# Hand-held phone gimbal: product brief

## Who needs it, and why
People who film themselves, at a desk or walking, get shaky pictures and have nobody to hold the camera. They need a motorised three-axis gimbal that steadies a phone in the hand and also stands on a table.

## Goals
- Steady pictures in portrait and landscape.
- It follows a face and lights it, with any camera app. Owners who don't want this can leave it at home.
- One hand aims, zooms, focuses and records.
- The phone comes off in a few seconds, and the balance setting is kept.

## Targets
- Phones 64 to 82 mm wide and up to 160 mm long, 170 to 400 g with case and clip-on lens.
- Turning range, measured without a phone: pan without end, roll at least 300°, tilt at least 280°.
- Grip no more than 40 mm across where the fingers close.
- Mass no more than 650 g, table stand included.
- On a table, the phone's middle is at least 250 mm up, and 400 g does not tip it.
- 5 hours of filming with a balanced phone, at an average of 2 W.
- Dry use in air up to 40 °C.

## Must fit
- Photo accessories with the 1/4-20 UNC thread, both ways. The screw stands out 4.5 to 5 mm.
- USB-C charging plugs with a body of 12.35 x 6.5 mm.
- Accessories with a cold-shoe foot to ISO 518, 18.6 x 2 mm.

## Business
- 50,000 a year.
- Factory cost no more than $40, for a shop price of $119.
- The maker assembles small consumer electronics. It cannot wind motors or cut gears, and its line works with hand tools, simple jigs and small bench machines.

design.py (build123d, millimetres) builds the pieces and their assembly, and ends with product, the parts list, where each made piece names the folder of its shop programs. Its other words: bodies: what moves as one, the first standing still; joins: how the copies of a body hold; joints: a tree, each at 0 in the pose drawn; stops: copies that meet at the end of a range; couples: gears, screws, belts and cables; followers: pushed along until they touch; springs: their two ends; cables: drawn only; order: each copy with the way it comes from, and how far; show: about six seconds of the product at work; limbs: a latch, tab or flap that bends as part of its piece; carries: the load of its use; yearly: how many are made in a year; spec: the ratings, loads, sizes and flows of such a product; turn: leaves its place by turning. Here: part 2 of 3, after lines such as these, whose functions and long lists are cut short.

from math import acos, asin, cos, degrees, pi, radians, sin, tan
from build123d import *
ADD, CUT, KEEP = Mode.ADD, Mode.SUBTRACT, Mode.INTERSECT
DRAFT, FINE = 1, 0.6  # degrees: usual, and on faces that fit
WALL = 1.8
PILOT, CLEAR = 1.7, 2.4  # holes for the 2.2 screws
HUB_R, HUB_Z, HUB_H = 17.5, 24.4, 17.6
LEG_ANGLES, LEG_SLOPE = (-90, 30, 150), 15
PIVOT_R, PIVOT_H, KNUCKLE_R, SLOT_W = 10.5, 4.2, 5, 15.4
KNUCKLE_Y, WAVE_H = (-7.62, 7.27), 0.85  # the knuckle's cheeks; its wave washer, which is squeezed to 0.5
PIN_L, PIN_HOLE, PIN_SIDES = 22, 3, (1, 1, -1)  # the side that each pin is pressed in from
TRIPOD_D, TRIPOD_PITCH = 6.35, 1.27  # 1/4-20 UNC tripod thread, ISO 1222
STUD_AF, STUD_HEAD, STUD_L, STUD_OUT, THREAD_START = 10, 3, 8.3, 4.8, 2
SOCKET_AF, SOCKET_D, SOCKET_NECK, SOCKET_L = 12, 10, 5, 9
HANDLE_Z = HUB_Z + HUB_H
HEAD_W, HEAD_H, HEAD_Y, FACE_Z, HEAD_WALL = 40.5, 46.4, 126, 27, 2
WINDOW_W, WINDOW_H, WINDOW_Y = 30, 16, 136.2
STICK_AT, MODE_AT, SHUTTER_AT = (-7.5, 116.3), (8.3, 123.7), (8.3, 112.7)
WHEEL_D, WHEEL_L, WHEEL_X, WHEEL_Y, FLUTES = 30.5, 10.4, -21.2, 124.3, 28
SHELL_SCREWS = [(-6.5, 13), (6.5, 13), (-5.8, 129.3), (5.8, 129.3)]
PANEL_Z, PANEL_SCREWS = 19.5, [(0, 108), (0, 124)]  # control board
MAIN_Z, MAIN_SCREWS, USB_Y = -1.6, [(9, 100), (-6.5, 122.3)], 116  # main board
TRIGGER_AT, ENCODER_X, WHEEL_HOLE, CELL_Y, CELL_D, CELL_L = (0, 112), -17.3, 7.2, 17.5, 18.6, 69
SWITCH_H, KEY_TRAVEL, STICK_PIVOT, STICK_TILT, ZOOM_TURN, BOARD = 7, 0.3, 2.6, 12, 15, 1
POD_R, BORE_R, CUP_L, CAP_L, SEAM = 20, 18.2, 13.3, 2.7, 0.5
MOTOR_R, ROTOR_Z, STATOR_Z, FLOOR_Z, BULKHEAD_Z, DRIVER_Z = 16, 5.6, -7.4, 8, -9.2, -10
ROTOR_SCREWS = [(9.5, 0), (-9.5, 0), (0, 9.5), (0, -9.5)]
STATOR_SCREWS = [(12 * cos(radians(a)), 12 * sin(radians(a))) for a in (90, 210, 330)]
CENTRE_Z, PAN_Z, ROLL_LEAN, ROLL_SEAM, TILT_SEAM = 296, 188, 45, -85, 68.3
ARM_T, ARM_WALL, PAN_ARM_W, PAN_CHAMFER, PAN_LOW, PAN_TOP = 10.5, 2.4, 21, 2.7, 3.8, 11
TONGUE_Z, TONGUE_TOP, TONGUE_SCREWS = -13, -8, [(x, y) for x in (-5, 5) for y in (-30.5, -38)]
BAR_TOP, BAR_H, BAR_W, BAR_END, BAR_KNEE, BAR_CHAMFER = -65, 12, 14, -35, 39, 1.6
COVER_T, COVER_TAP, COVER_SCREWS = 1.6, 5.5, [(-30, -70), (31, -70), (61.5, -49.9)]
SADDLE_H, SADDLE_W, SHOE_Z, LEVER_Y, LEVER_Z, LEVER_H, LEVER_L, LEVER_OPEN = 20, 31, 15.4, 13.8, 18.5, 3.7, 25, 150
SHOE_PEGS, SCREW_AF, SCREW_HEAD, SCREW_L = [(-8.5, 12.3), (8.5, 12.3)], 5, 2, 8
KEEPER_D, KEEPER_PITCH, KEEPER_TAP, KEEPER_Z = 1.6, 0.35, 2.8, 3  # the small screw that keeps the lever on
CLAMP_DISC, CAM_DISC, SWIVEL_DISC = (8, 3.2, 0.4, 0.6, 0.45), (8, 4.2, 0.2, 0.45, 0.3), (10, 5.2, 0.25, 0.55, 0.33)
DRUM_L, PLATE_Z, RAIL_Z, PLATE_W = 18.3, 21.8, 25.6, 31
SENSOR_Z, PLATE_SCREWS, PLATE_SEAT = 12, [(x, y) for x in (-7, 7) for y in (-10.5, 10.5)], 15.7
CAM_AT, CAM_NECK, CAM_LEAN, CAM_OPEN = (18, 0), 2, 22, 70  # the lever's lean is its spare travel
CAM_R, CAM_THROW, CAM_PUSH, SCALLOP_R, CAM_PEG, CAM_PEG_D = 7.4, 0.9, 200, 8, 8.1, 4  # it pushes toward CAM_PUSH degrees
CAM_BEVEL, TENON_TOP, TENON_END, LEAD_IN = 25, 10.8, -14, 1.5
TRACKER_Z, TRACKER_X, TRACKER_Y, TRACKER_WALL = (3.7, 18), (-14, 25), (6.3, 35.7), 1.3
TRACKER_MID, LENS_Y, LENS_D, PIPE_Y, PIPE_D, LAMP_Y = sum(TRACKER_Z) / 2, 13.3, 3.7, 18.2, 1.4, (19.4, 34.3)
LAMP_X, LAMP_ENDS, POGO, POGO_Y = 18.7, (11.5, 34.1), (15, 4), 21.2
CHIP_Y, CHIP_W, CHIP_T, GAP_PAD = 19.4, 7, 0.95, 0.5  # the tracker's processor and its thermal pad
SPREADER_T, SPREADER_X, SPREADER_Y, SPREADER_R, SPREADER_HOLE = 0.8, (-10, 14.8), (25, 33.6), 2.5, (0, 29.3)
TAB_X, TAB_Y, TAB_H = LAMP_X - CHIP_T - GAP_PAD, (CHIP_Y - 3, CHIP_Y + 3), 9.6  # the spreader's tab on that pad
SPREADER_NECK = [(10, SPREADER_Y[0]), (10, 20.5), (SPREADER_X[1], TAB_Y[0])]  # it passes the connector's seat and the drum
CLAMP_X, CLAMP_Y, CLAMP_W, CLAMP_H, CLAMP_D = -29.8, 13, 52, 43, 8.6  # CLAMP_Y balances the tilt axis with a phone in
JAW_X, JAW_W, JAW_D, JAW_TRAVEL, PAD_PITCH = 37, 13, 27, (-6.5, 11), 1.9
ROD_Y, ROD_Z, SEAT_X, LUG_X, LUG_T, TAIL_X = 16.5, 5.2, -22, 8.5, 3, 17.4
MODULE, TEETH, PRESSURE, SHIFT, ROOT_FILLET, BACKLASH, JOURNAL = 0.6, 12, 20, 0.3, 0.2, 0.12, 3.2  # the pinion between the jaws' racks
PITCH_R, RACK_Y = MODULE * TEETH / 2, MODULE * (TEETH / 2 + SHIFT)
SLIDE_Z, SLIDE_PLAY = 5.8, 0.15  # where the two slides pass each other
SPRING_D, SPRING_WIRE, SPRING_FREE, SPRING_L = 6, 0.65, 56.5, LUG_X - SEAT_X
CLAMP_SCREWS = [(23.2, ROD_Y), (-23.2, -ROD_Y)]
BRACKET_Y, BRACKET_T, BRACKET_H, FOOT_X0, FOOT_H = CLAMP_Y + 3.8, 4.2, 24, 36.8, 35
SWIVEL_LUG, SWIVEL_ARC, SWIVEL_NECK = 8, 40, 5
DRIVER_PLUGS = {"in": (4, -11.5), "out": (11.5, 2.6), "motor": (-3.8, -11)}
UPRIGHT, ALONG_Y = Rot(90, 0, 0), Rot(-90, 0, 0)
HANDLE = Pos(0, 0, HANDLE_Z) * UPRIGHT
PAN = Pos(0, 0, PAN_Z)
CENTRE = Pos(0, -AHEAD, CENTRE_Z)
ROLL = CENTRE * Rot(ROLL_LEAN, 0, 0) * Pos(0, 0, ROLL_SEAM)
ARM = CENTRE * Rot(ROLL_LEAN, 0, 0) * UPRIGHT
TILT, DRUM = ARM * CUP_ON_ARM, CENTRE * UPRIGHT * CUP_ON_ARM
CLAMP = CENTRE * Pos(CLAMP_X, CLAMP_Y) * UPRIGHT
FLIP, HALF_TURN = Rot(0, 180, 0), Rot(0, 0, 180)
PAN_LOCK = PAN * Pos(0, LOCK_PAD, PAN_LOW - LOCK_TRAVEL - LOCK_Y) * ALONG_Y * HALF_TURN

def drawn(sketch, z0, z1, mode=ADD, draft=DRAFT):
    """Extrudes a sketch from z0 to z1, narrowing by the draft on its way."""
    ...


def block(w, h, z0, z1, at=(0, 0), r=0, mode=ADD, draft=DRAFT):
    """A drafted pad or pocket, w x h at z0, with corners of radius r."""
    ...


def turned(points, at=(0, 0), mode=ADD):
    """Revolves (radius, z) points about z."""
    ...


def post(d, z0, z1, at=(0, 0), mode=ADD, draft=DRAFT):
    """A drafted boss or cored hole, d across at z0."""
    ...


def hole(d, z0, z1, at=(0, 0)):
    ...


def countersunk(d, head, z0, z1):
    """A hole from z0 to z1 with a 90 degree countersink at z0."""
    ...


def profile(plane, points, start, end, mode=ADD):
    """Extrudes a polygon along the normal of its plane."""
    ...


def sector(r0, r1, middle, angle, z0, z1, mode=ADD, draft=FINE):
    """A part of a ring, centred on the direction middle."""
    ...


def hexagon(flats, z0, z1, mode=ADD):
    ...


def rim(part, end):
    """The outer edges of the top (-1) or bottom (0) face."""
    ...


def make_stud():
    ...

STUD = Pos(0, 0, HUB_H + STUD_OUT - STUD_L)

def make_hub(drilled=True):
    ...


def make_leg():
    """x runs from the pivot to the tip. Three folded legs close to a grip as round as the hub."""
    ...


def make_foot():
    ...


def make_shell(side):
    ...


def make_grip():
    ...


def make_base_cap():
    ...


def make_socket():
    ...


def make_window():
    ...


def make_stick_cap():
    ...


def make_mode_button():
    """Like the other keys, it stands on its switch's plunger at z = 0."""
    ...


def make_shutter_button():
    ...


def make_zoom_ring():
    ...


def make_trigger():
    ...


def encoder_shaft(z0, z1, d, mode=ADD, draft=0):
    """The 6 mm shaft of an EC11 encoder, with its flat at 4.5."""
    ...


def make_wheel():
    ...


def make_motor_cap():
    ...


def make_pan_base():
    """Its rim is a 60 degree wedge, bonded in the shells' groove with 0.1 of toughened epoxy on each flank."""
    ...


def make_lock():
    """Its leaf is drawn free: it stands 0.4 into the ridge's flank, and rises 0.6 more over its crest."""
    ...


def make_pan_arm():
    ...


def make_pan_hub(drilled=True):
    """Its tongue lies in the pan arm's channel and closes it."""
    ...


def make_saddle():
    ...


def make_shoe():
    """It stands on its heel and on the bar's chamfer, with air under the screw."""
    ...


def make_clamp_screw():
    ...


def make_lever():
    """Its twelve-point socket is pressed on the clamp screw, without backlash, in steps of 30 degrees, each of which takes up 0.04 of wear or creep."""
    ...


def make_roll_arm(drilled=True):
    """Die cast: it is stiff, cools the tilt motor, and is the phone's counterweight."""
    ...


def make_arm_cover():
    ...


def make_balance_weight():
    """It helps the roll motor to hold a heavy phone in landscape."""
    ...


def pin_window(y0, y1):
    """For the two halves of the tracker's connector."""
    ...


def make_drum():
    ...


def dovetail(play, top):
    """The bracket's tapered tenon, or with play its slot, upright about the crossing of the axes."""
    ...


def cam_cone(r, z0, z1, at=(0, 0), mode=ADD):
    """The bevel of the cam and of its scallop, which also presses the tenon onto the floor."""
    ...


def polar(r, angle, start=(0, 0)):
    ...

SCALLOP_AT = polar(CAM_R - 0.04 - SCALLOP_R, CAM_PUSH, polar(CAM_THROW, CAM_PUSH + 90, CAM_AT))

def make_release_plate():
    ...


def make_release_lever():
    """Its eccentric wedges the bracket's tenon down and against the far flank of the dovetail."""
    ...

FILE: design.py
# ---------------------------------------------------------------- tracker
def tracker_outline(inset):
    (x0, x1), (y0, y1) = TRACKER_X, TRACKER_Y
    with BuildSketch() as outline:
        Polygon((x0 + inset, y0 + inset), (x1 - inset, y0 + inset), (x1 - inset, y1 - inset), (x0 + inset, y1 - inset), align=None)
        Circle(POD_R + 0.2 + inset, mode=CUT)
        fillet(outline.vertices().sort_by_distance((x0, y1, 0))[0], 6 - inset)
        fillet([v for v in outline.vertices() if v.X > 10 or v.Y < 25], max(1.4 - inset, 0.4))
    return outline

def make_tracker_housing():
    seam, end, front = TRACKER_Z[0] + TRACKER_WALL, TRACKER_Z[1] - TRACKER_WALL, TRACKER_X[1]
    with BuildPart() as housing:
        drawn(tracker_outline(0), seam, TRACKER_Z[1], draft=FINE)
        chamfer(rim(housing, -1), 0.9)
        drawn(tracker_outline(TRACKER_WALL), seam, end, CUT, FINE)
        with BuildPart():  # seat of the connector
            block(POGO[0] + 3, 5, end + 0.5, TRACKER_MID - 3.5, (0, POGO_Y - 0.3))
            hole(2 * POD_R + 1.4, 0, 20)
        for x in (LAMP_X - 0.7, LAMP_X + BOARD + 0.7):  # guides for the board
            block(1.1, 12, end, end - 1, (x, 26.5))
        block(2.4, 2, end, end - 2, (LAMP_X + BOARD / 2, LAMP_ENDS[0] - 1.05))  # its end stop
        add(pin_window(15, POGO_Y + 2.5), mode=CUT)
        block(3, LAMP_Y[1] - LAMP_Y[0], seam, end - 0.1, (front - 0.4, sum(LAMP_Y) / 2), mode=CUT, draft=FINE)
        with Locations(Pos(front, 0, TRACKER_MID) * Rot(0, 90, 0)):
            turned([(0, -0.5), (4.7, -0.5), (4.7, 0), (4, 0.8), (0, 0.8)], (0, LENS_Y))
            hole(LENS_D, -2, 1, (0, LENS_Y)), hole(PIPE_D, -2, 1, (0, PIPE_Y))
    return housing.part


def make_tracker_cover():
    with BuildPart() as cover:
        drawn(tracker_outline(0), 0, -TRACKER_WALL, draft=FINE)
        chamfer(rim(cover, 0), 0.7)
        with BuildPart():  # locating lip
            drawn(tracker_outline(TRACKER_WALL + 0.1), 0, 1, draft=0)
            with BuildPart(mode=CUT):
                block(31, 9, 0, 1, (5.5, 28.3), 3.5, draft=0), block(20, 30, 0, 1, (LAMP_X + 9.9, 22), draft=0), block(26, 14, 0, 1, (0, 18), draft=0)
        with BuildPart():  # energy director, drawn before it melts into the housing's rim; it stops at the diffuser
            drawn(tracker_outline(0.47), 0, 0.3, draft=30), drawn(tracker_outline(TRACKER_WALL - 0.47), 0, 0.3, CUT, -30)
            block(4, LAMP_Y[1] - LAMP_Y[0] + 0.4, 0, 1, (TRACKER_X[1], sum(LAMP_Y) / 2), mode=CUT, draft=0)
        block(1.1, 12, 0, 1, (LAMP_X + BOARD + 0.7, 26.5))
    return cover.part


def make_spreader():
    """Its tab takes the lamp board's heat from the processor, and its plate is taped to the housing's side wall at z = 0."""
    (back, front), (low, top), t = SPREADER_X, SPREADER_Y, SPREADER_T
    with BuildPart() as spreader:
        with BuildSketch() as plate:
            Polygon((back, top), (back, low), *SPREADER_NECK, (front, top), align=None)
            fillet(plate.vertices().sort_by_distance((back, top, 0))[0], SPREADER_R)
            fillet(plate.vertices().filter_by(lambda v: (v.X, v.Y) in SPREADER_NECK[:2]), t)
        extrude(amount=-t)
        with BuildSketch(Plane.XZ.offset(-TAB_Y[1])) as tab:
            Polygon((front, 0), (front, -t), (TAB_X - t, -t), (TAB_X - t, -TAB_H), (TAB_X, -TAB_H), (TAB_X, 0), align=None)
            for corner, r in (((TAB_X, 0, 0), 2 * t), ((TAB_X - t, -t, 0), t)):
                fillet(tab.vertices().sort_by_distance(corner)[0], r)
        extrude(amount=TAB_Y[1] - TAB_Y[0])
        hole(2, -t, 0, SPREADER_HOLE)
    return spreader.part


def make_diffuser():
    with BuildPart() as diffuser:
        block(TRACKER_Z[1] - TRACKER_Z[0] - 2 * TRACKER_WALL - 0.2, LAMP_Y[1] - LAMP_Y[0] - 0.3, 0, 1.2, r=0.8, draft=0)
    return diffuser.part


# ---------------------------------------------------------------- phone clamp
def make_bracket():
    neck, back = TILT_SEAM - RAIL_Z - 0.1, BRACKET_Y + BRACKET_T
    with BuildPart() as bracket:
        with BuildSketch() as plan:
            Polygon((CLAMP_X - 13, BRACKET_Y), (30.3, BRACKET_Y), (FOOT_X0 + 1.5, 6), (neck - 0.8, 6), (neck - 0.8, 10.5), (33, back), (CLAMP_X - 13, back), align=None)
            fillet([v for v in plan.vertices() if v.Y > 15 and v.X > 0], 3)
        drawn(plan, TENON_TOP, -BRACKET_H / 2), drawn(plan, TENON_TOP, BRACKET_H / 2, draft=30)
        for end in (-FOOT_H / 2, FOOT_H / 2):
            with BuildPart() as foot:
                block(neck - FOOT_X0, 25, TENON_TOP, end, ((neck + FOOT_X0) / 2, 0), 1.8, draft=FINE)
                chamfer(rim(foot, -(end > 0)), 1.2)
        add(dovetail(0, TENON_TOP))
        with Locations(CENTRE.inverse() * DRUM):  # core pocket and the cam's scallop
            block(13, 18, PLATE_Z, PLATE_Z + 5.8, (0, -1.6), 2, CUT, 3), cam_cone(SCALLOP_R, PLATE_Z, RAIL_Z, SCALLOP_AT, CUT)
        with Locations(Pos(CLAMP_X, 0, 0) * UPRIGHT):  # swivel
            post(20.6, -back + 1, -BRACKET_Y + 0.1, draft=0), post(11, -BRACKET_Y - 1, -BRACKET_Y + 0.1 - SWIVEL_NECK + SWIVEL_DISC[4], draft=0)
            hole(5.2, -back - 1, 0)
            sector(SWIVEL_LUG - 1.5, SWIVEL_LUG + 1.5, 180, 90 + SWIVEL_ARC, -BRACKET_Y + 0.2, -BRACKET_Y - 2.2, CUT, 0)
    return bracket.part


def make_clamp_body():
    inside, pivot = CLAMP_W / 2 - WALL, CLAMP_Y - BRACKET_Y + 0.1
    with BuildPart() as body:
        block(CLAMP_W, CLAMP_H, CLAMP_D, 0, r=1.2)
        block(2 * inside, CLAMP_H - 2 * WALL + 0.1, CLAMP_D, WALL, mode=CUT)
        block(4, 26.8, CLAMP_D, SLIDE_Z, (-inside - 1, 0), mode=CUT), block(4, 21, CLAMP_D, WALL, (inside + 1, 0), mode=CUT)
        block(2 * inside + 1, 1.5, WALL, SLIDE_Z, (0, 11.2)), block(21, 1.5, WALL, SLIDE_Z, (inside - 10, -11.2))  # guides
        for turn in (0, 180):  # seats for a rod and its spring, and both stops for the jaw's lug
            with Locations(Rot(0, 0, turn)):
                block(3, 6.6, WALL, CLAMP_D, (SEAT_X - 1.5, ROD_Y + 0.3), draft=0)
                block(7, 6.6, WALL, CLAMP_D, (LUG_X + LUG_T - JAW_TRAVEL[0] + 3.5, ROD_Y + 0.3), draft=0)
                block(3, 2.5, WALL, SLIDE_Z, (LUG_X - JAW_TRAVEL[1] - 1.5, 12.05), draft=0)
                block(45.4, 3.2, CLAMP_D, ROD_Z - 1.5, (SEAT_X + 20.4, ROD_Y), mode=CUT, draft=0)
        with Locations(*CLAMP_SCREWS):
            hole(PILOT, CLAMP_D, 1.2)
        post(20, 0, pivot), sector(5, 8.4, 0, 200, pivot, 0, CUT, DRAFT)  # swivel face and stop lug
        sector(SWIVEL_LUG - 1.25, SWIVEL_LUG + 1.25, 135, SWIVEL_ARC, pivot, pivot - 1.9, draft=0), hole(5, pivot, WALL - 1)
        hole(JOURNAL, 0, WALL)  # the pinion's bearing
    return body.part


def make_clamp_cover():
    with BuildPart() as cover:
        block(CLAMP_W, CLAMP_H, 0, COVER_T, r=1.2)
        hole(JOURNAL, 0, COVER_T), block(17, 1, 0, -1, (12.5, -13.9))  # the pinion's bearing, and a guide for the left slide's tail
        block(1.6, 20.4, 0, SLIDE_Z + SLIDE_PLAY - CLAMP_D, (CLAMP_W / 2 - 1, 0))
        for turn in (0, 180):  # hold the rods down
            with Locations(Rot(0, 0, turn)), Locations((SEAT_X - 1.1, ROD_Y), (19.8, ROD_Y)):
                block(1.8, 2.8, 0, ROD_Z + 1.7 - CLAMP_D)
        with Locations(*CLAMP_SCREWS):
            countersunk(CLEAR, 4.2, COVER_T, 0)
    return cover.part

def make_jaw(left):
    """Both are drawn as on the left. The left slide is a plate, the right one a channel behind it; both are greased."""
    wide, z0, z1 = (26.5, SLIDE_Z + SLIDE_PLAY, CLAMP_D - SLIDE_PLAY) if left else (20.6, WALL + SLIDE_PLAY, SLIDE_Z)
    middle, lug, pitch, flank = -JAW_X - JAW_W / 2, LUG_X + LUG_T / 2, pi * MODULE, tan(radians(PRESSURE))
    with BuildPart() as jaw:
        with BuildSketch() as plan, Locations((middle, 0)):
            Rectangle(JAW_W, CLAMP_H)
            fillet(plan.vertices().group_by(Axis.X)[0], 5.5), fillet(plan.vertices().group_by(Axis.X)[-1], 2)
        drawn(plan, 0, JAW_D, draft=FINE)
        fillet(rim(jaw, -1), 1.2)
        shoe = 0 if left else 3.6
        block(JAW_W - 2 * WALL - shoe, 22, 0, JAW_D - 2, (middle + shoe / 2, 0), mode=CUT, draft=FINE)  # cored from behind
        for y in (-1, 1):
            block(JAW_W - 2 * WALL, 7.4, 0, JAW_D - 2, (middle, y * 16), 3, CUT, FINE)
        block(5, wide + 0.6, 0, z0, (-JAW_X, 0), mode=CUT)
        block(JAW_X + TAIL_X + 1, wide, z0, z1, ((TAIL_X - JAW_X - 1) / 2, 0), draft=FINE)
        block(LUG_T, ROD_Y - 6, z0, z1, (lug, ROD_Y - 2.3), draft=0)  # spring lug
        block(LUG_T, 6, ROD_Z - 3, ROD_Z + 3, (lug, ROD_Y), draft=0), block(LUG_T, 2, ROD_Z - 3, z1, (lug, ROD_Y - 3.3), draft=0)
        block(4, 3.5, 0, ROD_Z + 1.6, (lug, ROD_Y), mode=CUT, draft=0)
        with BuildSketch(Plane.XY.offset(z0)):  # slot and rack for the pinion
            with Locations((sum(JAW_TRAVEL) / 2, -MODULE - 0.15)):
                Rectangle(JAW_TRAVEL[1] - JAW_TRAVEL[0] + 2 * (RACK_Y + MODULE + 0.2), 2 * RACK_Y + 0.3)
            with Locations(*[(k * pitch, RACK_Y) for k in range(-5, 8)]):
                Polygon(*[(x * (pitch / 4 + BACKLASH / 4 - y * MODULE * flank), y * MODULE) for x, y in ((-1, -1.2), (1, -1.2), (1, 1.25), (-1, 1.25))], align=None)
        extrude(amount=z1 - z0, mode=CUT)
        if not left:
            block(23, wide - 4.4, z1, z1 - 1.8, (11.5 - JAW_X, 0), mode=CUT)
            block(2.5, 19.2, JAW_D, 8, (middle - JAW_W / 2 + 2.65, 0), mode=CUT, draft=FINE)  # cold shoe, ISO 518
            block(4, 13, JAW_D, 8, (middle - JAW_W / 2, 0), mode=CUT, draft=FINE)
    return jaw.part


def make_pinion():
    """It meshes with both racks, so that the jaws move as one and keep the phone in the middle."""
    base, tip, root = PITCH_R * cos(radians(PRESSURE)), RACK_Y + MODULE, RACK_Y - 1.25 * MODULE
    involute = lambda r: tan(acos(base / r)) - acos(base / r)
    thickness = (pi * MODULE - BACKLASH) / 2 + 2 * SHIFT * MODULE * tan(radians(PRESSURE))
    half = lambda r: degrees(thickness / 2 / PITCH_R + involute(PITCH_R) - involute(max(r, base)))
    with BuildSketch() as tooth:
        with BuildLine():
            for side in (-1, 1):
                ThreePointArc(*(polar(r, side * half(r)) for r in (base, PITCH_R, tip)))
            Line(polar(tip, half(tip)), polar(tip, -half(tip))), Polyline(polar(base, half(base)), (0, 0), polar(base, -half(base)))
        make_face()
    with BuildPart() as pinion:
        with BuildSketch(Plane.XY.offset(WALL + 0.1)) as outline:
            Circle(root)
            with PolarLocations(0, TEETH):
                add(tooth.sketch)
            fillet([v for v in outline.vertices() if Vector(v.X, v.Y).length < root + 0.01], ROOT_FILLET)
        extrude(amount=CLAMP_D - WALL - 0.2)
        post(JOURNAL - 0.2, WALL - 1, CLAMP_D + 1.3, draft=0)
    return pinion.part


def make_jaw_pad():
    """z is its thickness. Its face leans over the phone's edge, and so presses the phone onto the back pad."""
    with BuildPart() as pad:
        profile(Plane.XZ, [(0, 0), (14, 0), (14, 2.4), (12.5, 3.25), (2, 1.2), (0, 1.2)], -20, 20)
        block(14, 39.5, 0, 4, (7, 0), 2.5, KEEP)
    return pad.part


def make_back_pad():
    with BuildPart() as pad:
        block(CLAMP_W - 1.6, CLAMP_H - 1.6, 0, 1.3, r=0.8)
        with BuildSketch(Plane.XY.offset(1.3)):
            with Locations(Rot(0, 0, 45)), GridLocations(PAD_PITCH, 0, 27, 1):
                Rectangle(0.7, 70)
            with Locations((3.5, 0)):
                Rectangle(40, CLAMP_H - 3.6, mode=KEEP)
        extrude(amount=-0.35, mode=CUT)
    return pad.part


# ---------------------------------------------------------------- circuit boards
def make_driver_board():
    with BuildPart() as board:
        post(32.6, 0, BOARD, draft=0), hole(7.2, 0, BOARD)
        block(16, 4, 0, BOARD, (0, -17), mode=CUT, draft=0), block(16, 4, 0, BOARD, (0, 17.6), mode=CUT, draft=0)  # for the wires, and for the pan lock's leaf
        with Locations(*STATOR_SCREWS):
            hole(2.2, 0, BOARD)
    return board.part


def make_sensor_board():
    with BuildPart() as board:
        post(35.4, 0, BOARD, draft=0), hole(4, 0, BOARD)
        block(40, 40, 0, BOARD, (3.2, -4.5), mode=KEEP, draft=0)
        with Locations(*PLATE_SCREWS):
            hole(CLEAR, 0, BOARD)
    return board.part


def make_main_board():
    with BuildPart() as board:
        with BuildSketch() as outline:
            Polygon((-9.8, 88.5), (12.6, 88.5), (12.6, 107.5), (17.6, 107.5), (17.6, 125.5), (-9.8, 125.5), align=None)
            fillet(outline.vertices(), 1)
        extrude(amount=BOARD)
        with Locations(*MAIN_SCREWS):
            hole(CLEAR, 0, BOARD)
    return board.part


def make_control_board():
    with BuildPart() as board:
        block(34, 21.4, 0, BOARD, (0, 116), 4.5, draft=0)
        with Locations(*PANEL_SCREWS):
            hole(CLEAR, 0, BOARD)
    return board.part


def make_lamp_board():
    with BuildPart() as board:
        block(11.2, LAMP_ENDS[1] - LAMP_ENDS[0], 0, BOARD, (0, sum(LAMP_ENDS) / 2), draft=0)
    return board.part


# ---------------------------------------------------------------- bought parts
def make_turned(*points):
    with BuildPart() as part:
        turned(points)
    return part.part


def make_tube(outside, inside, z0, z1):
    return make_turned((inside / 2, z0), (outside / 2, z0), (outside / 2, z1), (inside / 2, z1))


def make_box(w, h, t):
    with BuildPart() as part:
        block(w, h, 0, t, draft=0)
    return part.part


def make_screw(d, length, head, high):
    """A pan or button head screw; a tapping screw has a long point."""
    point, tip = (1.76, 0.2) if d == 2.2 else (0.12 * d, 0.38 * d)
    return make_turned((0, -length), (tip, -length), (d / 2, point - length), (d / 2, 0), (head / 2, 0), (head / 2, 0.4 * high), (0.3 * head, high), (0, high))


def make_keeper_screw():
    with BuildPart() as screw:
        add(make_screw(KEEPER_D, 3, 3.2, 0.7))
        hexagon(1.3, 0.7, 0.2, CUT)
    return screw.part


def make_shoulder_screw(d, length, neck, head, high):
    """Its shoulder, 1 larger than the thread, seats on the insert at z = 0."""
    r = d / 2
    return make_turned((0, -length), (0.8 * r, -length), (r, 0.3 - length), (r, 0), (r + 0.5, 0), (r + 0.5, neck), (head / 2, neck), (head / 2, neck + high - 0.4), (head / 2 - 0.4, neck + high), (0, neck + high))


def make_wave_washer(outside, inside, t):
    """At its free height, about the middle of the gap that it is squeezed into."""
    with BuildPart() as washer:
        with BuildSketch(Plane.XZ):
            with BuildLine():
                low, high = (ThreePointArc((-outside / 2, z - WAVE_H / 2), (0, z + WAVE_H / 2 - t), (outside / 2, z - WAVE_H / 2)) for z in (0, t))
                Line(low @ 0, high @ 0), Line(low @ 1, high @ 1)
            make_face()
        extrude(amount=outside, both=True)
        post(outside - 0.01, -1, 1, mode=KEEP, draft=0), hole(inside, -1, 1)
    return washer.part


def make_countersunk_screw(d, length, head):
    return make_turned((0, -length), (0.4 * d, -length), (d / 2, 0.1 * d - length), (d / 2, (d - head) / 2), (head / 2, 0), (0, 0))


def make_pin(d, length):
    return make_turned((0, 0), (d / 2 - 0.3, 0), (d / 2, 0.3), (d / 2, length - 0.3), (d / 2 - 0.3, length), (0, length))


def make_leg_pin():
    """The knurl on its last 3 mm swells to 3.2 and bites into the hub; it is drawn as a low collar."""
    return make_turned((0, 0), (1.2, 0), (1.48, 0.3), (1.48, PIN_L - 3.2), (1.54, PIN_L - 3), (1.54, PIN_L), (0, PIN_L))


def make_disc_spring(outside, inside, t, free, fitted):
    """At its free height, about the middle of its gap, which ends at z = 0."""
    low, high = -(fitted + free) / 2, (free - fitted) / 2
    return make_turned((outside / 2, low), (outside / 2, low + t), (inside / 2, high), (inside / 2, high - t))


def make_stator():
    with BuildPart() as stator:
        turned([(4.55, STATOR_Z), (MOTOR_R, STATOR_Z), (MOTOR_R, STATOR_Z + 3), (14, STATOR_Z + 3), (14, 0.6), (4.55, 0.6)])
        with Locations(*STATOR_SCREWS):
            hole(2, STATOR_Z, STATOR_Z + 5.5)
    return stator.part


def make_rotor():
    """Bell, hollow shaft and sensing ring magnet."""
    with BuildPart() as rotor:
        turned([(3.5, ROTOR_Z), (MOTOR_R, ROTOR_Z), (MOTOR_R, STATOR_Z + 3.3), (14.3, STATOR_Z + 3.3), (14.3, 0.65), (4.5, 0.65), (4.5, STATOR_Z - 0.05), (7, STATOR_Z - 0.05), (7, DRIVER_Z + 0.5), (3.5, DRIVER_Z + 0.5)])
        with Locations(*ROTOR_SCREWS):
            hole(2.5, ROTOR_Z, ROTOR_Z - 4.6)
    return rotor.part


def make_slip_ring():
    return make_turned((0, -1), (4.5, -1), (4.5, 0), (3.25, 0), (3.25, 11), (2.05, 11), (2.05, 9), (2.55, 9), (2.55, 7.9), (0, 7.9))


def make_slip_ring_rotor():
    """Its nose guards the wires in the pan hub's hole."""
    return make_turned((0, 7.95), (2.5, 7.95), (2.5, 8.95), (2, 8.95), (2, 11.5), (3.47, 11.5), (3.47, 16), (3, 16), (3, 19.4), (0, 19.4))


def make_plunger():
    return make_turned((0, 1), (1.7, 1), (1.7, 1.8), (1.2, 1.8), (1.2, SWITCH_H), (0, SWITCH_H))


def make_switch():
    with BuildPart() as switch:
        block(4.5, 4.5, 0, 3.3, draft=0), hole(3.5, 1 - KEY_TRAVEL, 1.8), hole(2.5, 1, 3.3)
    return switch.part


def make_usb_socket():
    """Its mouth is at z = 0."""
    with BuildPart() as socket:
        block(3.2, 8.9, -7.3, 0, r=1.6, draft=0)
        block(2.6, 8.3, 0, -6.2, r=1.3, mode=CUT, draft=0), block(0.7, 6.7, -6.5, -0.9, draft=0)
    return socket.part


def make_stick_base():
    with BuildPart() as base:
        block(11, 11, 0, 4.6, draft=0)
        with Locations((0, 0, STICK_PIVOT)):
            Sphere(2.05, mode=CUT)
            turned([(0, 0), (1.23, 0), (1.23 + 2.1 * tan(radians(STICK_TILT)), 2.1), (0, 2.1)], mode=CUT)
    return base.part


def make_stick():
    with BuildPart() as stick:
        Sphere(2), post(2.4, 0, 8.2, draft=0)
    return stick.part


def make_zoom_switch():
    with BuildPart() as base:
        turned([(3.4, 0), (6, 0), (6, 2.8), (5, 2.8), (5, 2), (5.4, 2), (5.4, 0.8), (3.4, 0.8)])
        sector(4.9, 5.6, 90, 20 + 2 * ZOOM_TURN, 2, 2.8, CUT, 0)
    return base.part


def make_zoom_driver():
    with BuildPart() as ring:
        turned([(3.6, 0.85), (5.35, 0.85), (5.35, 1.95), (4.95, 1.95), (4.95, 4.4), (3.6, 4.4)])
        sector(4.8, 5.5, 90, 20, 2.05, 2.7, draft=0), block(3, 1.5, 2.6, 4.4, (-4.6, 0), mode=CUT, draft=0)
    return ring.part


def make_encoder():
    with BuildPart() as encoder:
        block(12, 12, -5.5, 0, draft=0), post(7, 0, 3.7, draft=0), hole(6.06, -1, 3.7), hole(8.1, -3.05, -0.95)
    return encoder.part


def make_encoder_shaft():
    with BuildPart() as shaft:
        post(8, -3, -1, draft=0), post(6, -1, 4.5, draft=0), encoder_shaft(4.5, ENCODER_X - WHEEL_X + WHEEL_L - 2, 6)
    return shaft.part


# ---------------------------------------------------------------- places
LEGS = [Rot(0, 0, angle) * Pos(PIVOT_R, 0, HUB_Z + PIVOT_H) * Rot(0, LEG_SLOPE, 0) for angle in LEG_ANGLES]
BASE = Pos(0, 0, HANDLE_Z)
MOTORS = [PAN, ROLL, TILT]
DRIVERS = [motor * Pos(0, 0, DRIVER_Z) * FLIP for motor in MOTORS]
MAIN, PANEL = HANDLE * Pos(0, 0, MAIN_Z - BOARD), HANDLE * Pos(0, 0, PANEL_Z - BOARD)
ON_PANEL = lambda at, z=0: HANDLE * Pos(*at, PANEL_Z + z)
SWITCHES = [ON_PANEL(MODE_AT), ON_PANEL(SHUTTER_AT), MAIN * Pos(*TRIGGER_AT) * FLIP]
KEYS = [switch * Pos(0, 0, SWITCH_H) for switch in SWITCHES]
ENCODER = HANDLE * Pos(ENCODER_X, WHEEL_Y) * Rot(0, -90, 0)
LEVER, CAM = ROLL * Pos(0, LEVER_Y, LEVER_Z), DRUM * Pos(*CAM_AT, PLATE_Z)
SENSOR, FACE = DRUM * Pos(0, 0, SENSOR_Z), DRUM * Pos(0, 0, TRACKER_MID) * Rot(0, 90, 0)
LAMP, PINS = FACE * Pos(0, 0, LAMP_X), DRUM * Pos(0, POGO_Y, TRACKER_MID) * ALONG_Y
LOCKS = [ROLL, TILT * Pos(0, 0, -BAR_W / 2 * tan(radians(FINE))), PAN_LOCK]
JAWS = [CLAMP, CLAMP * HALF_TURN]
RODS = [jaw * Pos(SEAT_X, ROD_Y, ROD_Z) * Rot(0, 90, 0) for jaw in JAWS]
SWIVEL = CLAMP * Pos(0, 0, CLAMP_Y - BRACKET_Y + 0.1) * FLIP

if __name__ == "__main__":
    leg, foot, cap, lock, pad = make_leg(), make_foot(), make_motor_cap(), make_lock(), make_jaw_pad()
    stator, rotor, driver, switch, plunger = make_stator(), make_rotor(), make_driver_board(), make_switch(), make_plunger()
    long_screw, short_screw, stator_screw = make_screw(2.2, 9.5, 4.2, 1.8), make_screw(2.2, 6.5, 4.2, 1.8), make_screw(2, 8, 4, 1.6)
    cover_screw, arm_screw, rotor_screw = make_countersunk_screw(2.2, 8, 4.2), make_countersunk_screw(2.2, 10, 4.2), make_countersunk_screw(2.5, 6, 5.6)
    bar_screw = make_countersunk_screw(2, 6, 3.8)
    wave, pin, rod, spring = make_wave_washer(8, 3.2, 0.2), make_leg_pin(), make_pin(3, 45), make_tube(SPRING_D, SPRING_D - 2 * SPRING_WIRE, 0, SPRING_L)
    assembly = Compound(children=[
        Pos(0, 0, HUB_Z) * make_hub(),  # Hub-1
        Pos(0, 0, HUB_Z) * STUD * make_stud(),  # Stud-1
        *[place * leg for place in LEGS],  # Leg
        *[place * foot for place in LEGS],  # Foot
        *[place * Rot(-90 * side, 0, 0) * Pos(0, 0, -PIN_L / 2) * pin for place, side in zip(LEGS, PIN_SIDES)],  # Leg pin
        *[place * ALONG_Y * Pos(0, 0, KNUCKLE_Y[1] + 0.15) * wave for place in LEGS],  # Wave washer
        HANDLE * make_shell(1),  # Front shell-1
        HANDLE * make_shell(-1),  # Rear shell-1
        *[HANDLE * Pos(*at, -3) * FLIP * long_screw for at in SHELL_SCREWS],  # Shell screw
        BASE * make_grip(),  # Grip sleeve-1
        BASE * make_base_cap(),  # Base cap-1
        BASE * Pos(0, 0, 0.15) * Rot(0, 0, 30) * make_socket(),  # Tripod socket-1
        BASE * make_tube(CELL_D, 0, CELL_Y, CELL_Y + CELL_L),  # Battery-1
        MAIN * make_main_board(),  # Main board-1
        HANDLE * Pos(17.6, USB_Y) * Rot(0, 90, 0) * make_usb_socket(),  # USB socket-1
        PANEL * make_control_board(),  # Control board-1
        *[MAIN * Pos(*at, BOARD) * short_screw for at in MAIN_SCREWS],  # Board screw
        *[PANEL * Pos(*at) * FLIP * short_screw for at in PANEL_SCREWS],  # Board screw
        HANDLE * Pos(0, WINDOW_Y, FACE_Z - 1) * make_window(),  # Window-1
        HANDLE * Pos(0, WINDOW_Y, FACE_Z - 2.6) * make_box(26, 12, 1.4),  # Display-1
        *[place * switch for place in SWITCHES],  # Switch
        *[place * plunger for place in SWITCHES],  # Switch plunger
        KEYS[0] * make_mode_button(),  # Mode button-1
        KEYS[1] * make_shutter_button(),  # Shutter button-1
        KEYS[2] * make_trigger(),  # Trigger-1
        ON_PANEL(SHUTTER_AT) * make_zoom_switch(),  # Zoom switch-1
        ON_PANEL(SHUTTER_AT) * make_zoom_driver(),  # Zoom switch rotor-1
        HANDLE * Pos(*SHUTTER_AT, FACE_Z) * make_zoom_ring(),  # Zoom ring-1
        ON_PANEL(STICK_AT) * make_stick_base(),  # Joystick-1
        ON_PANEL(STICK_AT, STICK_PIVOT) * make_stick(),  # Joystick stem-1
        ON_PANEL(STICK_AT, STICK_PIVOT + 6.2) * make_stick_cap(),  # Joystick cap-1
        ENCODER * make_encoder(),  # Encoder-1
        ENCODER * make_encoder_shaft(),  # Encoder shaft-1
        ENCODER * Pos(0, 0, ENCODER_X - WHEEL_X) * make_wheel(),  # Wheel-1
        PAN * make_pan_base(),  # Pan base-1
        *[place * stator for place in MOTORS],  # Motor stator
        *[place * rotor for place in (PAN, ROLL, DRUM)],  # Motor rotor
        *[place * driver for place in DRIVERS],  # Driver board
        *[place * Pos(*at, BOARD) * stator_screw for place in DRIVERS for at in STATOR_SCREWS],  # Stator screw
        *[place * Pos(*at, FLOOR_Z) * rotor_screw for place, count in ((PAN, 4), (ROLL, 2), (DRUM, 4)) for at in ROTOR_SCREWS[:count]],  # Rotor screw
        *[place * cap for place in (PAN * Pos(0, 0, PAN_TOP), ROLL * Pos(0, 0, -CUP_L) * FLIP, TILT * Pos(0, 0, -CUP_L) * FLIP)],  # Motor cap
        PAN * Pos(0, 0, DRIVER_Z - BOARD) * make_slip_ring(),  # Slip ring-1
        PAN * Pos(0, 0, DRIVER_Z - BOARD) * make_slip_ring_rotor(),  # Slip ring rotor-1
        PAN * make_pan_hub(),  # Pan hub-1
        ROLL * make_pan_arm(),  # Pan arm-1
        *[ROLL * Pos(*at, TONGUE_Z) * FLIP * arm_screw for at in TONGUE_SCREWS],  # Arm screw
        *[place * lock for place in LOCKS],  # Lock slider
        ROLL * make_saddle(),  # Saddle-1
        ROLL * make_shoe(),  # Clamp shoe-1
        ROLL * Pos(0, LEVER_Y, SHOE_Z) * make_tube(4, 3, -4, 0),  # Saddle insert-1
        LEVER * Pos(0, 0, 0.1) * make_lever(),  # Balance lever-1
        LEVER * make_clamp_screw(),  # Clamp screw-1
        LEVER * Pos(0, 0, KEEPER_Z) * make_keeper_screw(),  # Keeper screw-1
        LEVER * make_disc_spring(*CLAMP_DISC),  # Disc spring-1
        ARM * make_roll_arm(),  # Roll arm-1

        ARM * Pos(0, 0, -BAR_W / 2) * make_arm_cover(),  # Arm cover-1
        TILT * Pos(0, 0, -CUP_L - CAP_L) * FLIP * make_balance_weight(),  # Balance weight-1
        *[ARM * Pos(*at, -BAR_W / 2) * FLIP * bar_screw for at in COVER_SCREWS],  # Bar screw
        DRUM * make_drum(),  # Tilt drum-1

        SENSOR * make_sensor_board(),  # Sensor board-1
        DRUM * make_release_plate(),  # Release plate-1
        *[DRUM * Pos(*at, PLATE_SEAT) * long_screw for at in PLATE_SCREWS],  # Plate screw
        CAM * make_release_lever(),  # Release lever-1
        CAM * make_tube(4, 3, -3, 0),  # Lever insert-1
        CAM * Pos(0, 0, CAM_NECK) * make_disc_spring(*CAM_DISC),  # Lever washer-1
        CAM * make_shoulder_screw(3, 3, CAM_NECK, 7, 1.6),  # Lever screw-1
        PINS * FLIP * make_box(*POGO, 5.2),  # Pin socket-1
        PINS * make_box(*POGO, 3.2),  # Pin plug-1
        DRUM * make_tracker_housing(),  # Tracker housing-1
        DRUM * Pos(0, 0, TRACKER_Z[0] + TRACKER_WALL) * make_tracker_cover(),  # Tracker cover-1
        FACE * Pos(0.05, sum(LAMP_Y) / 2, TRACKER_X[1] - 1.25) * make_diffuser(),  # Diffuser-1
        LAMP * make_lamp_board(),  # Lamp board-1
        LAMP * Pos(0, LENS_Y, BOARD) * make_box(5, 5, 3.6),  # Camera-1
        LAMP * Pos(0, CHIP_Y) * FLIP * make_box(CHIP_W, CHIP_W, CHIP_T),  # Processor-1
        LAMP * Pos(0, CHIP_Y, -CHIP_T) * FLIP * make_box(CHIP_W, CHIP_W, GAP_PAD),  # Thermal pad-1
        DRUM * Pos(0, 0, TRACKER_Z[1] - TRACKER_WALL) * make_spreader(),  # Heat spreader-1
        FACE * Pos(0, LENS_Y, TRACKER_X[1]) * make_tube(LENS_D - 0.05, 0, -0.8, 0.4),  # Lens-1
        FACE * Pos(0, PIPE_Y, TRACKER_X[1]) * make_tube(PIPE_D - 0.1, 0, -4, 0.2),  # Light pipe-1
        CENTRE * make_bracket(),  # Bracket-1
        CLAMP * make_clamp_body(),  # Clamp body-1
        SWIVEL * make_tube(5, 4, -4, 0),  # Swivel insert-1
        SWIVEL * Pos(0, 0, SWIVEL_NECK) * make_disc_spring(*SWIVEL_DISC),  # Swivel washer-1
        SWIVEL * make_shoulder_screw(4, 4, SWIVEL_NECK, 9, 2),  # Swivel screw-1
        CLAMP * Pos(0, 0, CLAMP_D) * make_clamp_cover(),  # Clamp cover-1
        *[CLAMP * Pos(*at, CLAMP_D + COVER_T) * cover_screw for at in CLAMP_SCREWS],  # Cover screw
        CLAMP * Pos(0, 0, CLAMP_D + COVER_T) * make_back_pad(),  # Back pad-1
        CLAMP * make_pinion(),  # Pinion-1
        JAWS[0] * make_jaw(True),  # Left jaw-1
        JAWS[1] * make_jaw(False),  # Right jaw-1
        *[jaw * Pos(-JAW_X, 0, 0) * Rot(0, 90 - FINE, 0) * HALF_TURN * Pos(11.8, 0, 0) * pad for jaw in JAWS],  # Jaw pad
        *[place * Pos(0, 0, -2.1) * rod for place in RODS],  # Guide rod
        *[place * spring for place in RODS],  # Jaw spring
    ])


# ---------------------------------------------------------------- the product
def at(frame, *point):
    return [round(v, 3) for v in (frame * Pos(*point)).position]


def way(frame, x=0, y=0, z=1):
    return [round(v, 5) for v in (frame * Pos(x, y, z)).position - frame.position]


def copies(name, *numbers):
    return [f"{name}-{n}" for n in numbers]


def ones(*names):
    return [f"{name}-1" for name in names]


def joint(name, kind, on, frame, axis=(0, 0, 1), **more):
    return {"name": name, "type": kind, "on": on, "moves": name, "at": at(frame, 0, 0, 0), "axis": way(frame, *axis), **more}


def put(names, frame=None, side=1, travel=40):
    """A step of the assembly: from along the frame's z, or from its other side."""
    step = {"put": [names] if isinstance(names, str) else names}
    return step | {"from": way(frame, 0, 0, side), "travel": travel} if frame else step


def slid(name, frame, *moves):
    return {"put": [name], "path": [way(frame, *move) for move in moves]}


def group(name, *steps):
    return {"group": name, "steps": list(steps)}


def drive(n, frame):
    """Motor n into its housing, and its board and screws from behind."""
    return [put([f"Motor stator-{n}", f"Motor rotor-{n}"], frame), put(f"Driver board-{n}", frame, -1), put(copies("Stator screw", 3 * n - 2, 3 * n - 1, 3 * n), frame, -1)]


def harness(cores, d, *runs):
    """A bundle of wires. Each run is a body, a frame, and the points that the bundle passes in it."""
    path = [(body, Vector(at(frame, *point))) for body, frame, *points in runs for point in points]
    heading = lambda n: (path[min(n + 1, len(path) - 1)][1] - path[max(n - 1, 0)][1]).normalized()
    aside = lambda k: Vector(0.6 * d, -0.6 * d, 0).rotate(Axis((0, 0, 0), (1, 1, 1)), 360 * k / cores)
    return [{"d": d, "finish": f"{colour} plastic", "through": [[body, list(point + aside(k)), list(heading(n))] for n, (body, point) in enumerate(path)]}
            for k, colour in enumerate(("red", "black", "white", "yellow", "blue")[:cores])]


def made(material, finish, *names):
    return {name: {"folder": name.lower().replace(" ", "_"), "material": material, "finish": finish} for name in names}


def bought(what, *names, **more):
    return {name: {"bought": what, **more} for name in names}


def threaded(d, pitch, z0, z1):
    return [{"male": True, "d": d, "pitch": pitch, "from": [0, 0, z0], "to": [0, 0, z1]}]


def tapped(d, pitch, places, z0, z1):
    return [{"male": False, "d": d, "pitch": pitch, "from": [*place, z0], "to": [*place, z1]} for place in places]


GREY, DARK, BLACK = "#47484a plastic", "#2e2f30 plastic", "#18191a plastic"
BLACK_STEEL, SPRINGY = {"finish": "blackened steel", "material": "steel"}, {"finish": "steel", "material": "spring steel", "flexible": True}
MOTOR = "gimbal motor 2605, 12N14P, 4 ohm, 68 N mm/A, 3.7 V 2 W, 45 N mm continuous, hollow shaft with ring magnet"
UP, LOCK_SEATS = Location(), ones("Pan arm", "Roll arm", "Rear shell")
TO_SHAFT = [(*DRIVER_PLUGS["out"], 1.3), (9, 2, 2.6), (5, 1, 2.6), (1, 0, 2.4)]  # on a driver board
TO_DRIVER = [(0, -32, -6.6), (0, -22, -7), (-1, -17.4, -8.2), (-2, -16.2, -11.6), (-3.4, -13.4, -12.9), (-DRIVER_PLUGS["in"][0], DRIVER_PLUGS["in"][1], -11.6)]  # under a lock slider
IN_BAR = [(-8, -71, -3), (-13, -71, 0), (-8, -71, 3), (12, -71.5, 3), (31, -73.7, 1), (43, -72, 0), (48, -68.6, 0), (63.4, -53.4, 0), (72, -43.8, 0), (74.8, -38.3, 0)]  # with a slack loop

product = {
    "name": "Three-axis phone gimbal",
    "yearly": 50000,
    "pieces": {
        **made("PA6-GF30", GREY, "Hub", "Leg", "Pan base", "Pan arm", "Saddle", "Clamp shoe", "Arm cover", "Tilt drum", "Release plate", "Release lever",
               "Clamp body", "Clamp cover", "Left jaw", "Right jaw"),
        **made("PA6-GF30", DARK, "Balance lever"),
        **made("PC-ABS", GREY, "Front shell", "Rear shell", "Base cap", "Motor cap"),
        **made("PC-ABS", DARK, "Mode button", "Shutter button", "Zoom ring", "Joystick cap", "Trigger", "Wheel"),
        **made("PC", GREY, "Tracker housing", "Tracker cover"),
        **made("PC", "#08090b plastic", "Window"),  # smoked
        **made("PC", "#e6e6e2 plastic", "Diffuser"),  # opal
        **made("acetal (POM)", DARK, "Lock slider"),
        **made("sintered steel", "steel", "Pinion"),
        **made("aluminium 1050-H14", "aluminium", "Heat spreader"),
        **made("TPE", "#3c3d3e plastic", "Grip sleeve"),
        **made("rubber EPDM", "#2b2c2b rubber", "Foot", "Back pad", "Jaw pad"),
        **made("aluminium A380", "#47484a paint", "Pan hub", "Bracket"),
        **made("brass C360", "#47484a paint", "Balance weight"),
        "Roll arm": made("aluminium A380", "#47484a paint", "Roll arm")["Roll arm"] | {"threads": tapped(2, 0.4, COVER_SCREWS, COVER_T - BAR_W / 2, COVER_T + COVER_TAP - BAR_W / 2)},
        **made("FR4", "green plastic", "Main board", "Control board", "Driver board", "Sensor board", "Lamp board"),
        **made("spring steel", "steel", "Jaw spring"),
        "Stud": made("cold-heading steel C10C", "zinc steel", "Stud")["Stud"] | {"threads": threaded(TRIPOD_D, TRIPOD_PITCH, STUD_L, THREAD_START)},
        "Clamp screw": made("cold-heading steel C10C", "zinc steel", "Clamp screw")["Clamp screw"]
        | {"threads": threaded(3, 0.5, -SCREW_L, -THREAD_START) + tapped(KEEPER_D, KEEPER_PITCH, [(0, 0)], SCREW_HEAD, SCREW_HEAD - KEEPER_TAP)},
        "Tripod socket": made("brass C360", "brass", "Tripod socket")["Tripod socket"] | {"threads": tapped(TRIPOD_D, TRIPOD_PITCH, [(0, 0)], 0, SOCKET_L)},
        **bought(f"knurled pin 3 x {PIN_L}, knurled at one end", "Leg pin", finish="steel", material="stainless steel"), **bought("ISO2338 3x45", "Guide rod"),
        **bought("disc spring 8 x 3.2 x 0.4, 1240 N/mm", "Disc spring", **SPRINGY),
        **bought("disc spring 8 x 4.2 x 0.2, 240 N/mm", "Lever washer", **SPRINGY), **bought("disc spring 10 x 5.2 x 0.25, 260 N/mm", "Swivel washer", **SPRINGY),
        **bought("light wave spring washer 3.2 x 8 x 0.2, 60 N/mm", "Wave washer", **SPRINGY),
        **bought("TAPPING 2.2x9.5", "Shell screw", "Plate screw"), **bought("TAPPING 2.2x6.5", "Board screw"),
        **bought("ISO7045 M2x8", "Stator screw"), **bought("ISO10642 M2.5x6", "Rotor screw"),  # both are set with threadlocker
        **bought("low-head shoulder screw M3, shoulder 4 x 2, with locking patch", "Lever screw", **BLACK_STEEL, threads=threaded(3, 0.5, 0, -3)),
        **bought("low-head shoulder screw M4, shoulder 5 x 5, with locking patch", "Swivel screw", **BLACK_STEEL, threads=threaded(4, 0.7, 0, -4)),
        **bought("low-head screw M1.6 x 3, with locking patch", "Keeper screw", finish="zinc steel", material="steel", threads=threaded(KEEPER_D, KEEPER_PITCH, 0, -3)),
        **bought("countersunk screw M2 x 6, ISO 7046", "Bar screw", **BLACK_STEEL, threads=threaded(2, 0.4, -1, -6)),
        **bought("INSERT M3x4", "Saddle insert"), **bought("INSERT M3x3", "Lever insert"), **bought("INSERT M4x4", "Swivel insert"),
        **bought("countersunk screw for plastics 2.2 x 8", "Cover screw", **BLACK_STEEL, threads=threaded(2.2, -0.8, -1, -8)),
        **bought("countersunk screw for plastics 2.2 x 10", "Arm screw", **BLACK_STEEL, threads=threaded(2.2, -0.8, -1, -10)),
        **bought(MOTOR, "Motor stator", finish="black paint", material="aluminium", grams=24, threads=tapped(2, 0.4, STATOR_SCREWS, STATOR_Z, STATOR_Z + 5.5)),
        **bought(MOTOR, "Motor rotor", finish="black paint", material="aluminium", grams=18, threads=tapped(2.5, 0.45, ROTOR_SCREWS, ROTOR_Z, ROTOR_Z - 4.6)),
        **bought("capsule slip ring 6.5 mm, 6 ways of 2 A (two for each pole of the supply)", "Slip ring", "Slip ring rotor", finish=BLACK, grams=1),
        **bought("Li-ion pack 18650, 3.7 V 3400 mAh, with protection board and thermistor", "Battery", finish="blue plastic", grams=49),
        **bought("OLED display 26 x 12 x 1.4, I2C, 3.3 V 0.05 W", "Display", finish=BLACK, material="glass", grams=1),
        **bought("tactile switch 4.5 x 4.5 x 7, 1.8 N, with return dome", "Switch", "Switch plunger", finish=BLACK, grams=0.15),
        **bought("hollow two-way zoom switch 12 mm, with centring spring", "Zoom switch", "Zoom switch rotor", finish=BLACK, grams=0.3),
        **bought("two-axis thumb joystick 11 x 11, 10k, with centring spring", "Joystick", "Joystick stem", finish=BLACK, grams=0.6),
        **bought("rotary encoder EC11, 30 detents, flatted shaft", "Encoder", "Encoder shaft", finish="zinc steel", grams=2),
        **bought("USB-C socket, 16 pins, 3 A", "USB socket", finish="steel", grams=1),
        **bought("spring-pin socket with 8 N magnet, 5 ways, 1 A", "Pin socket", finish=BLACK, material="neodymium magnet", grams=1),
        **bought("spring-pin plug with steel keeper, 5 ways, 1 A", "Pin plug", finish=BLACK, material="steel", grams=1),
        **bought("VGA camera module 5 x 5, SPI, 3.3 V 0.08 W", "Camera", finish=BLACK, grams=0.2),
        **bought("processor ESP32-PICO-D4, 7 x 7, 3.3 V 0.4 W", "Processor", finish=BLACK, grams=0.15),
        **bought("thermal pad 7 x 7 x 0.5, 3 W/mK, self-adhesive on both faces", "Thermal pad", finish="#9aa3ad rubber", material="silicone", grams=0.07),
        **bought("cover lens 3.65 x 1.2", "Lens", finish="#0a0f0c plastic", material="glass", grams=0.03),
        **bought("green light pipe 1.3 x 4.2", "Light pipe", finish="#4fd24f plastic", grams=0.01),
    },
    "bodies": {
        "handle": ["Hub-1"],
        **{f"leg {n}": [f"Leg-{n}", f"Foot-{n}"] for n in (1, 2, 3)},
        "pan": ones("Pan hub", "Pan arm", "Motor rotor", "Motor cap", "Slip ring rotor") + ["Motor stator-2", "Driver board-2", "Motor cap-2"]
        + copies("Rotor screw", 1, 2, 3, 4) + copies("Stator screw", 4, 5, 6) + copies("Arm screw", 1, 2, 3, 4),
        "roll": ones("Saddle", "Clamp shoe", "Saddle insert", "Disc spring") + ["Motor rotor-2"] + copies("Rotor screw", 5, 6),
        "lever": ones("Clamp screw", "Balance lever", "Keeper screw"),
        "balance": ones("Roll arm", "Arm cover", "Balance weight") + ["Motor stator-3", "Driver board-3", "Motor cap-3"] + copies("Stator screw", 7, 8, 9) + copies("Bar screw", 1, 2, 3),
        "tilt": ones("Tilt drum", "Sensor board", "Release plate", "Lever insert", "Lever screw", "Pin socket", "Pin plug", "Tracker housing", "Tracker cover", "Diffuser",
                     "Lamp board", "Camera", "Processor", "Thermal pad", "Heat spreader", "Lens", "Light pipe", "Lever washer")
        + ["Motor rotor-3"] + copies("Rotor screw", 7, 8, 9, 10) + copies("Plate screw", 1, 2, 3, 4),
        "release": ones("Release lever"),
        "bracket": ones("Bracket"),
        "swivel": ones("Clamp body", "Clamp cover", "Back pad", "Swivel insert", "Swivel washer", "Swivel screw") + copies("Guide rod", 1, 2) + copies("Jaw spring", 1, 2) + copies("Cover screw", 1, 2),
        "pinion": ones("Pinion"), "left jaw": ["Left jaw-1", "Jaw pad-1"], "right jaw": ["Right jaw-1", "Jaw pad-2"],
        "roll lock": ["Lock slider-1"], "tilt lock": ["Lock slider-2"], "pan lock": ["Lock slider-3"],
        "wheel": ones("Wheel", "Encoder shaft"), "joystick": ones("Joystick stem", "Joystick cap"), "zoom": ones("Zoom ring", "Zoom switch rotor"),
        "mode": ["Mode button-1", "Switch plunger-1"], "shutter": ["Shutter button-1", "Switch plunger-2"], "trigger": ["Trigger-1", "Switch plunger-3"],
    },
    # Glue is double-sided tape under the window, display, pads, motor caps 1 and 2, heat spreader and cell, and adhesive elsewhere
    # The three inserts are knurled and melted in, not pressed cold
    # The tracker's weld is ultrasonic
    "joins": [
        *[[f"Leg pin-{n}", "Hub-1", "press"] for n in (1, 2, 3)], *[[f"Foot-{n}", f"Leg-{n}", "glue"] for n in (1, 2, 3)],
        ["Motor cap-1", "Pan hub-1", "glue"], ["Motor cap-2", "Pan arm-1", "glue"], ["Motor cap-3", "Roll arm-1", "glue"],
        ["Balance weight-1", "Motor cap-3", "glue"],
        ["Switch-2", "Control board-1", "solder"], ["Switch-3", "Main board-1", "solder"], ["USB socket-1", "Main board-1", "solder"], ["Jaw pad-2", "Right jaw-1", "glue"],
        ["Shutter button-1", "Switch plunger-2", "glue"], ["Trigger-1", "Switch plunger-3", "glue"],
        *[[*ones(a, b), how] for a, b, how in (
            ("Hub", "Stud", "overmould"), ("Balance lever", "Clamp screw", "press"), ("Base cap", "Rear shell", "glue"),
            ("Battery", "Rear shell", "glue"), ("Pan base", "Rear shell", "glue"), ("Pan base", "Front shell", "glue"),
            ("Window", "Front shell", "glue"), ("Display", "Front shell", "glue"), ("Switch", "Control board", "solder"), ("Zoom switch", "Control board", "solder"),
            ("Joystick", "Control board", "solder"), ("Mode button", "Switch plunger", "glue"), ("Zoom ring", "Zoom switch rotor", "glue"), ("Joystick cap", "Joystick stem", "glue"),
            ("Wheel", "Encoder shaft", "glue"), ("Slip ring", "Driver board", "glue"), ("Slip ring rotor", "Motor rotor", "glue"), ("Saddle insert", "Saddle", "press"),
            ("Lever insert", "Release plate", "press"), ("Swivel insert", "Clamp body", "press"), ("Pin socket", "Tilt drum", "glue"), ("Pin plug", "Tracker housing", "glue"),
            ("Pin plug", "Pin socket", "magnet"), ("Tracker cover", "Tracker housing", "weld"), ("Diffuser", "Tracker housing", "glue"), ("Camera", "Lamp board", "solder"),
            ("Processor", "Lamp board", "solder"), ("Thermal pad", "Processor", "glue"), ("Thermal pad", "Heat spreader", "glue"), ("Heat spreader", "Tracker housing", "glue"),
            ("Lens", "Tracker housing", "glue"), ("Light pipe", "Tracker housing", "glue"), ("Back pad", "Clamp cover", "glue"), ("Jaw pad", "Left jaw", "glue"))],
    ],
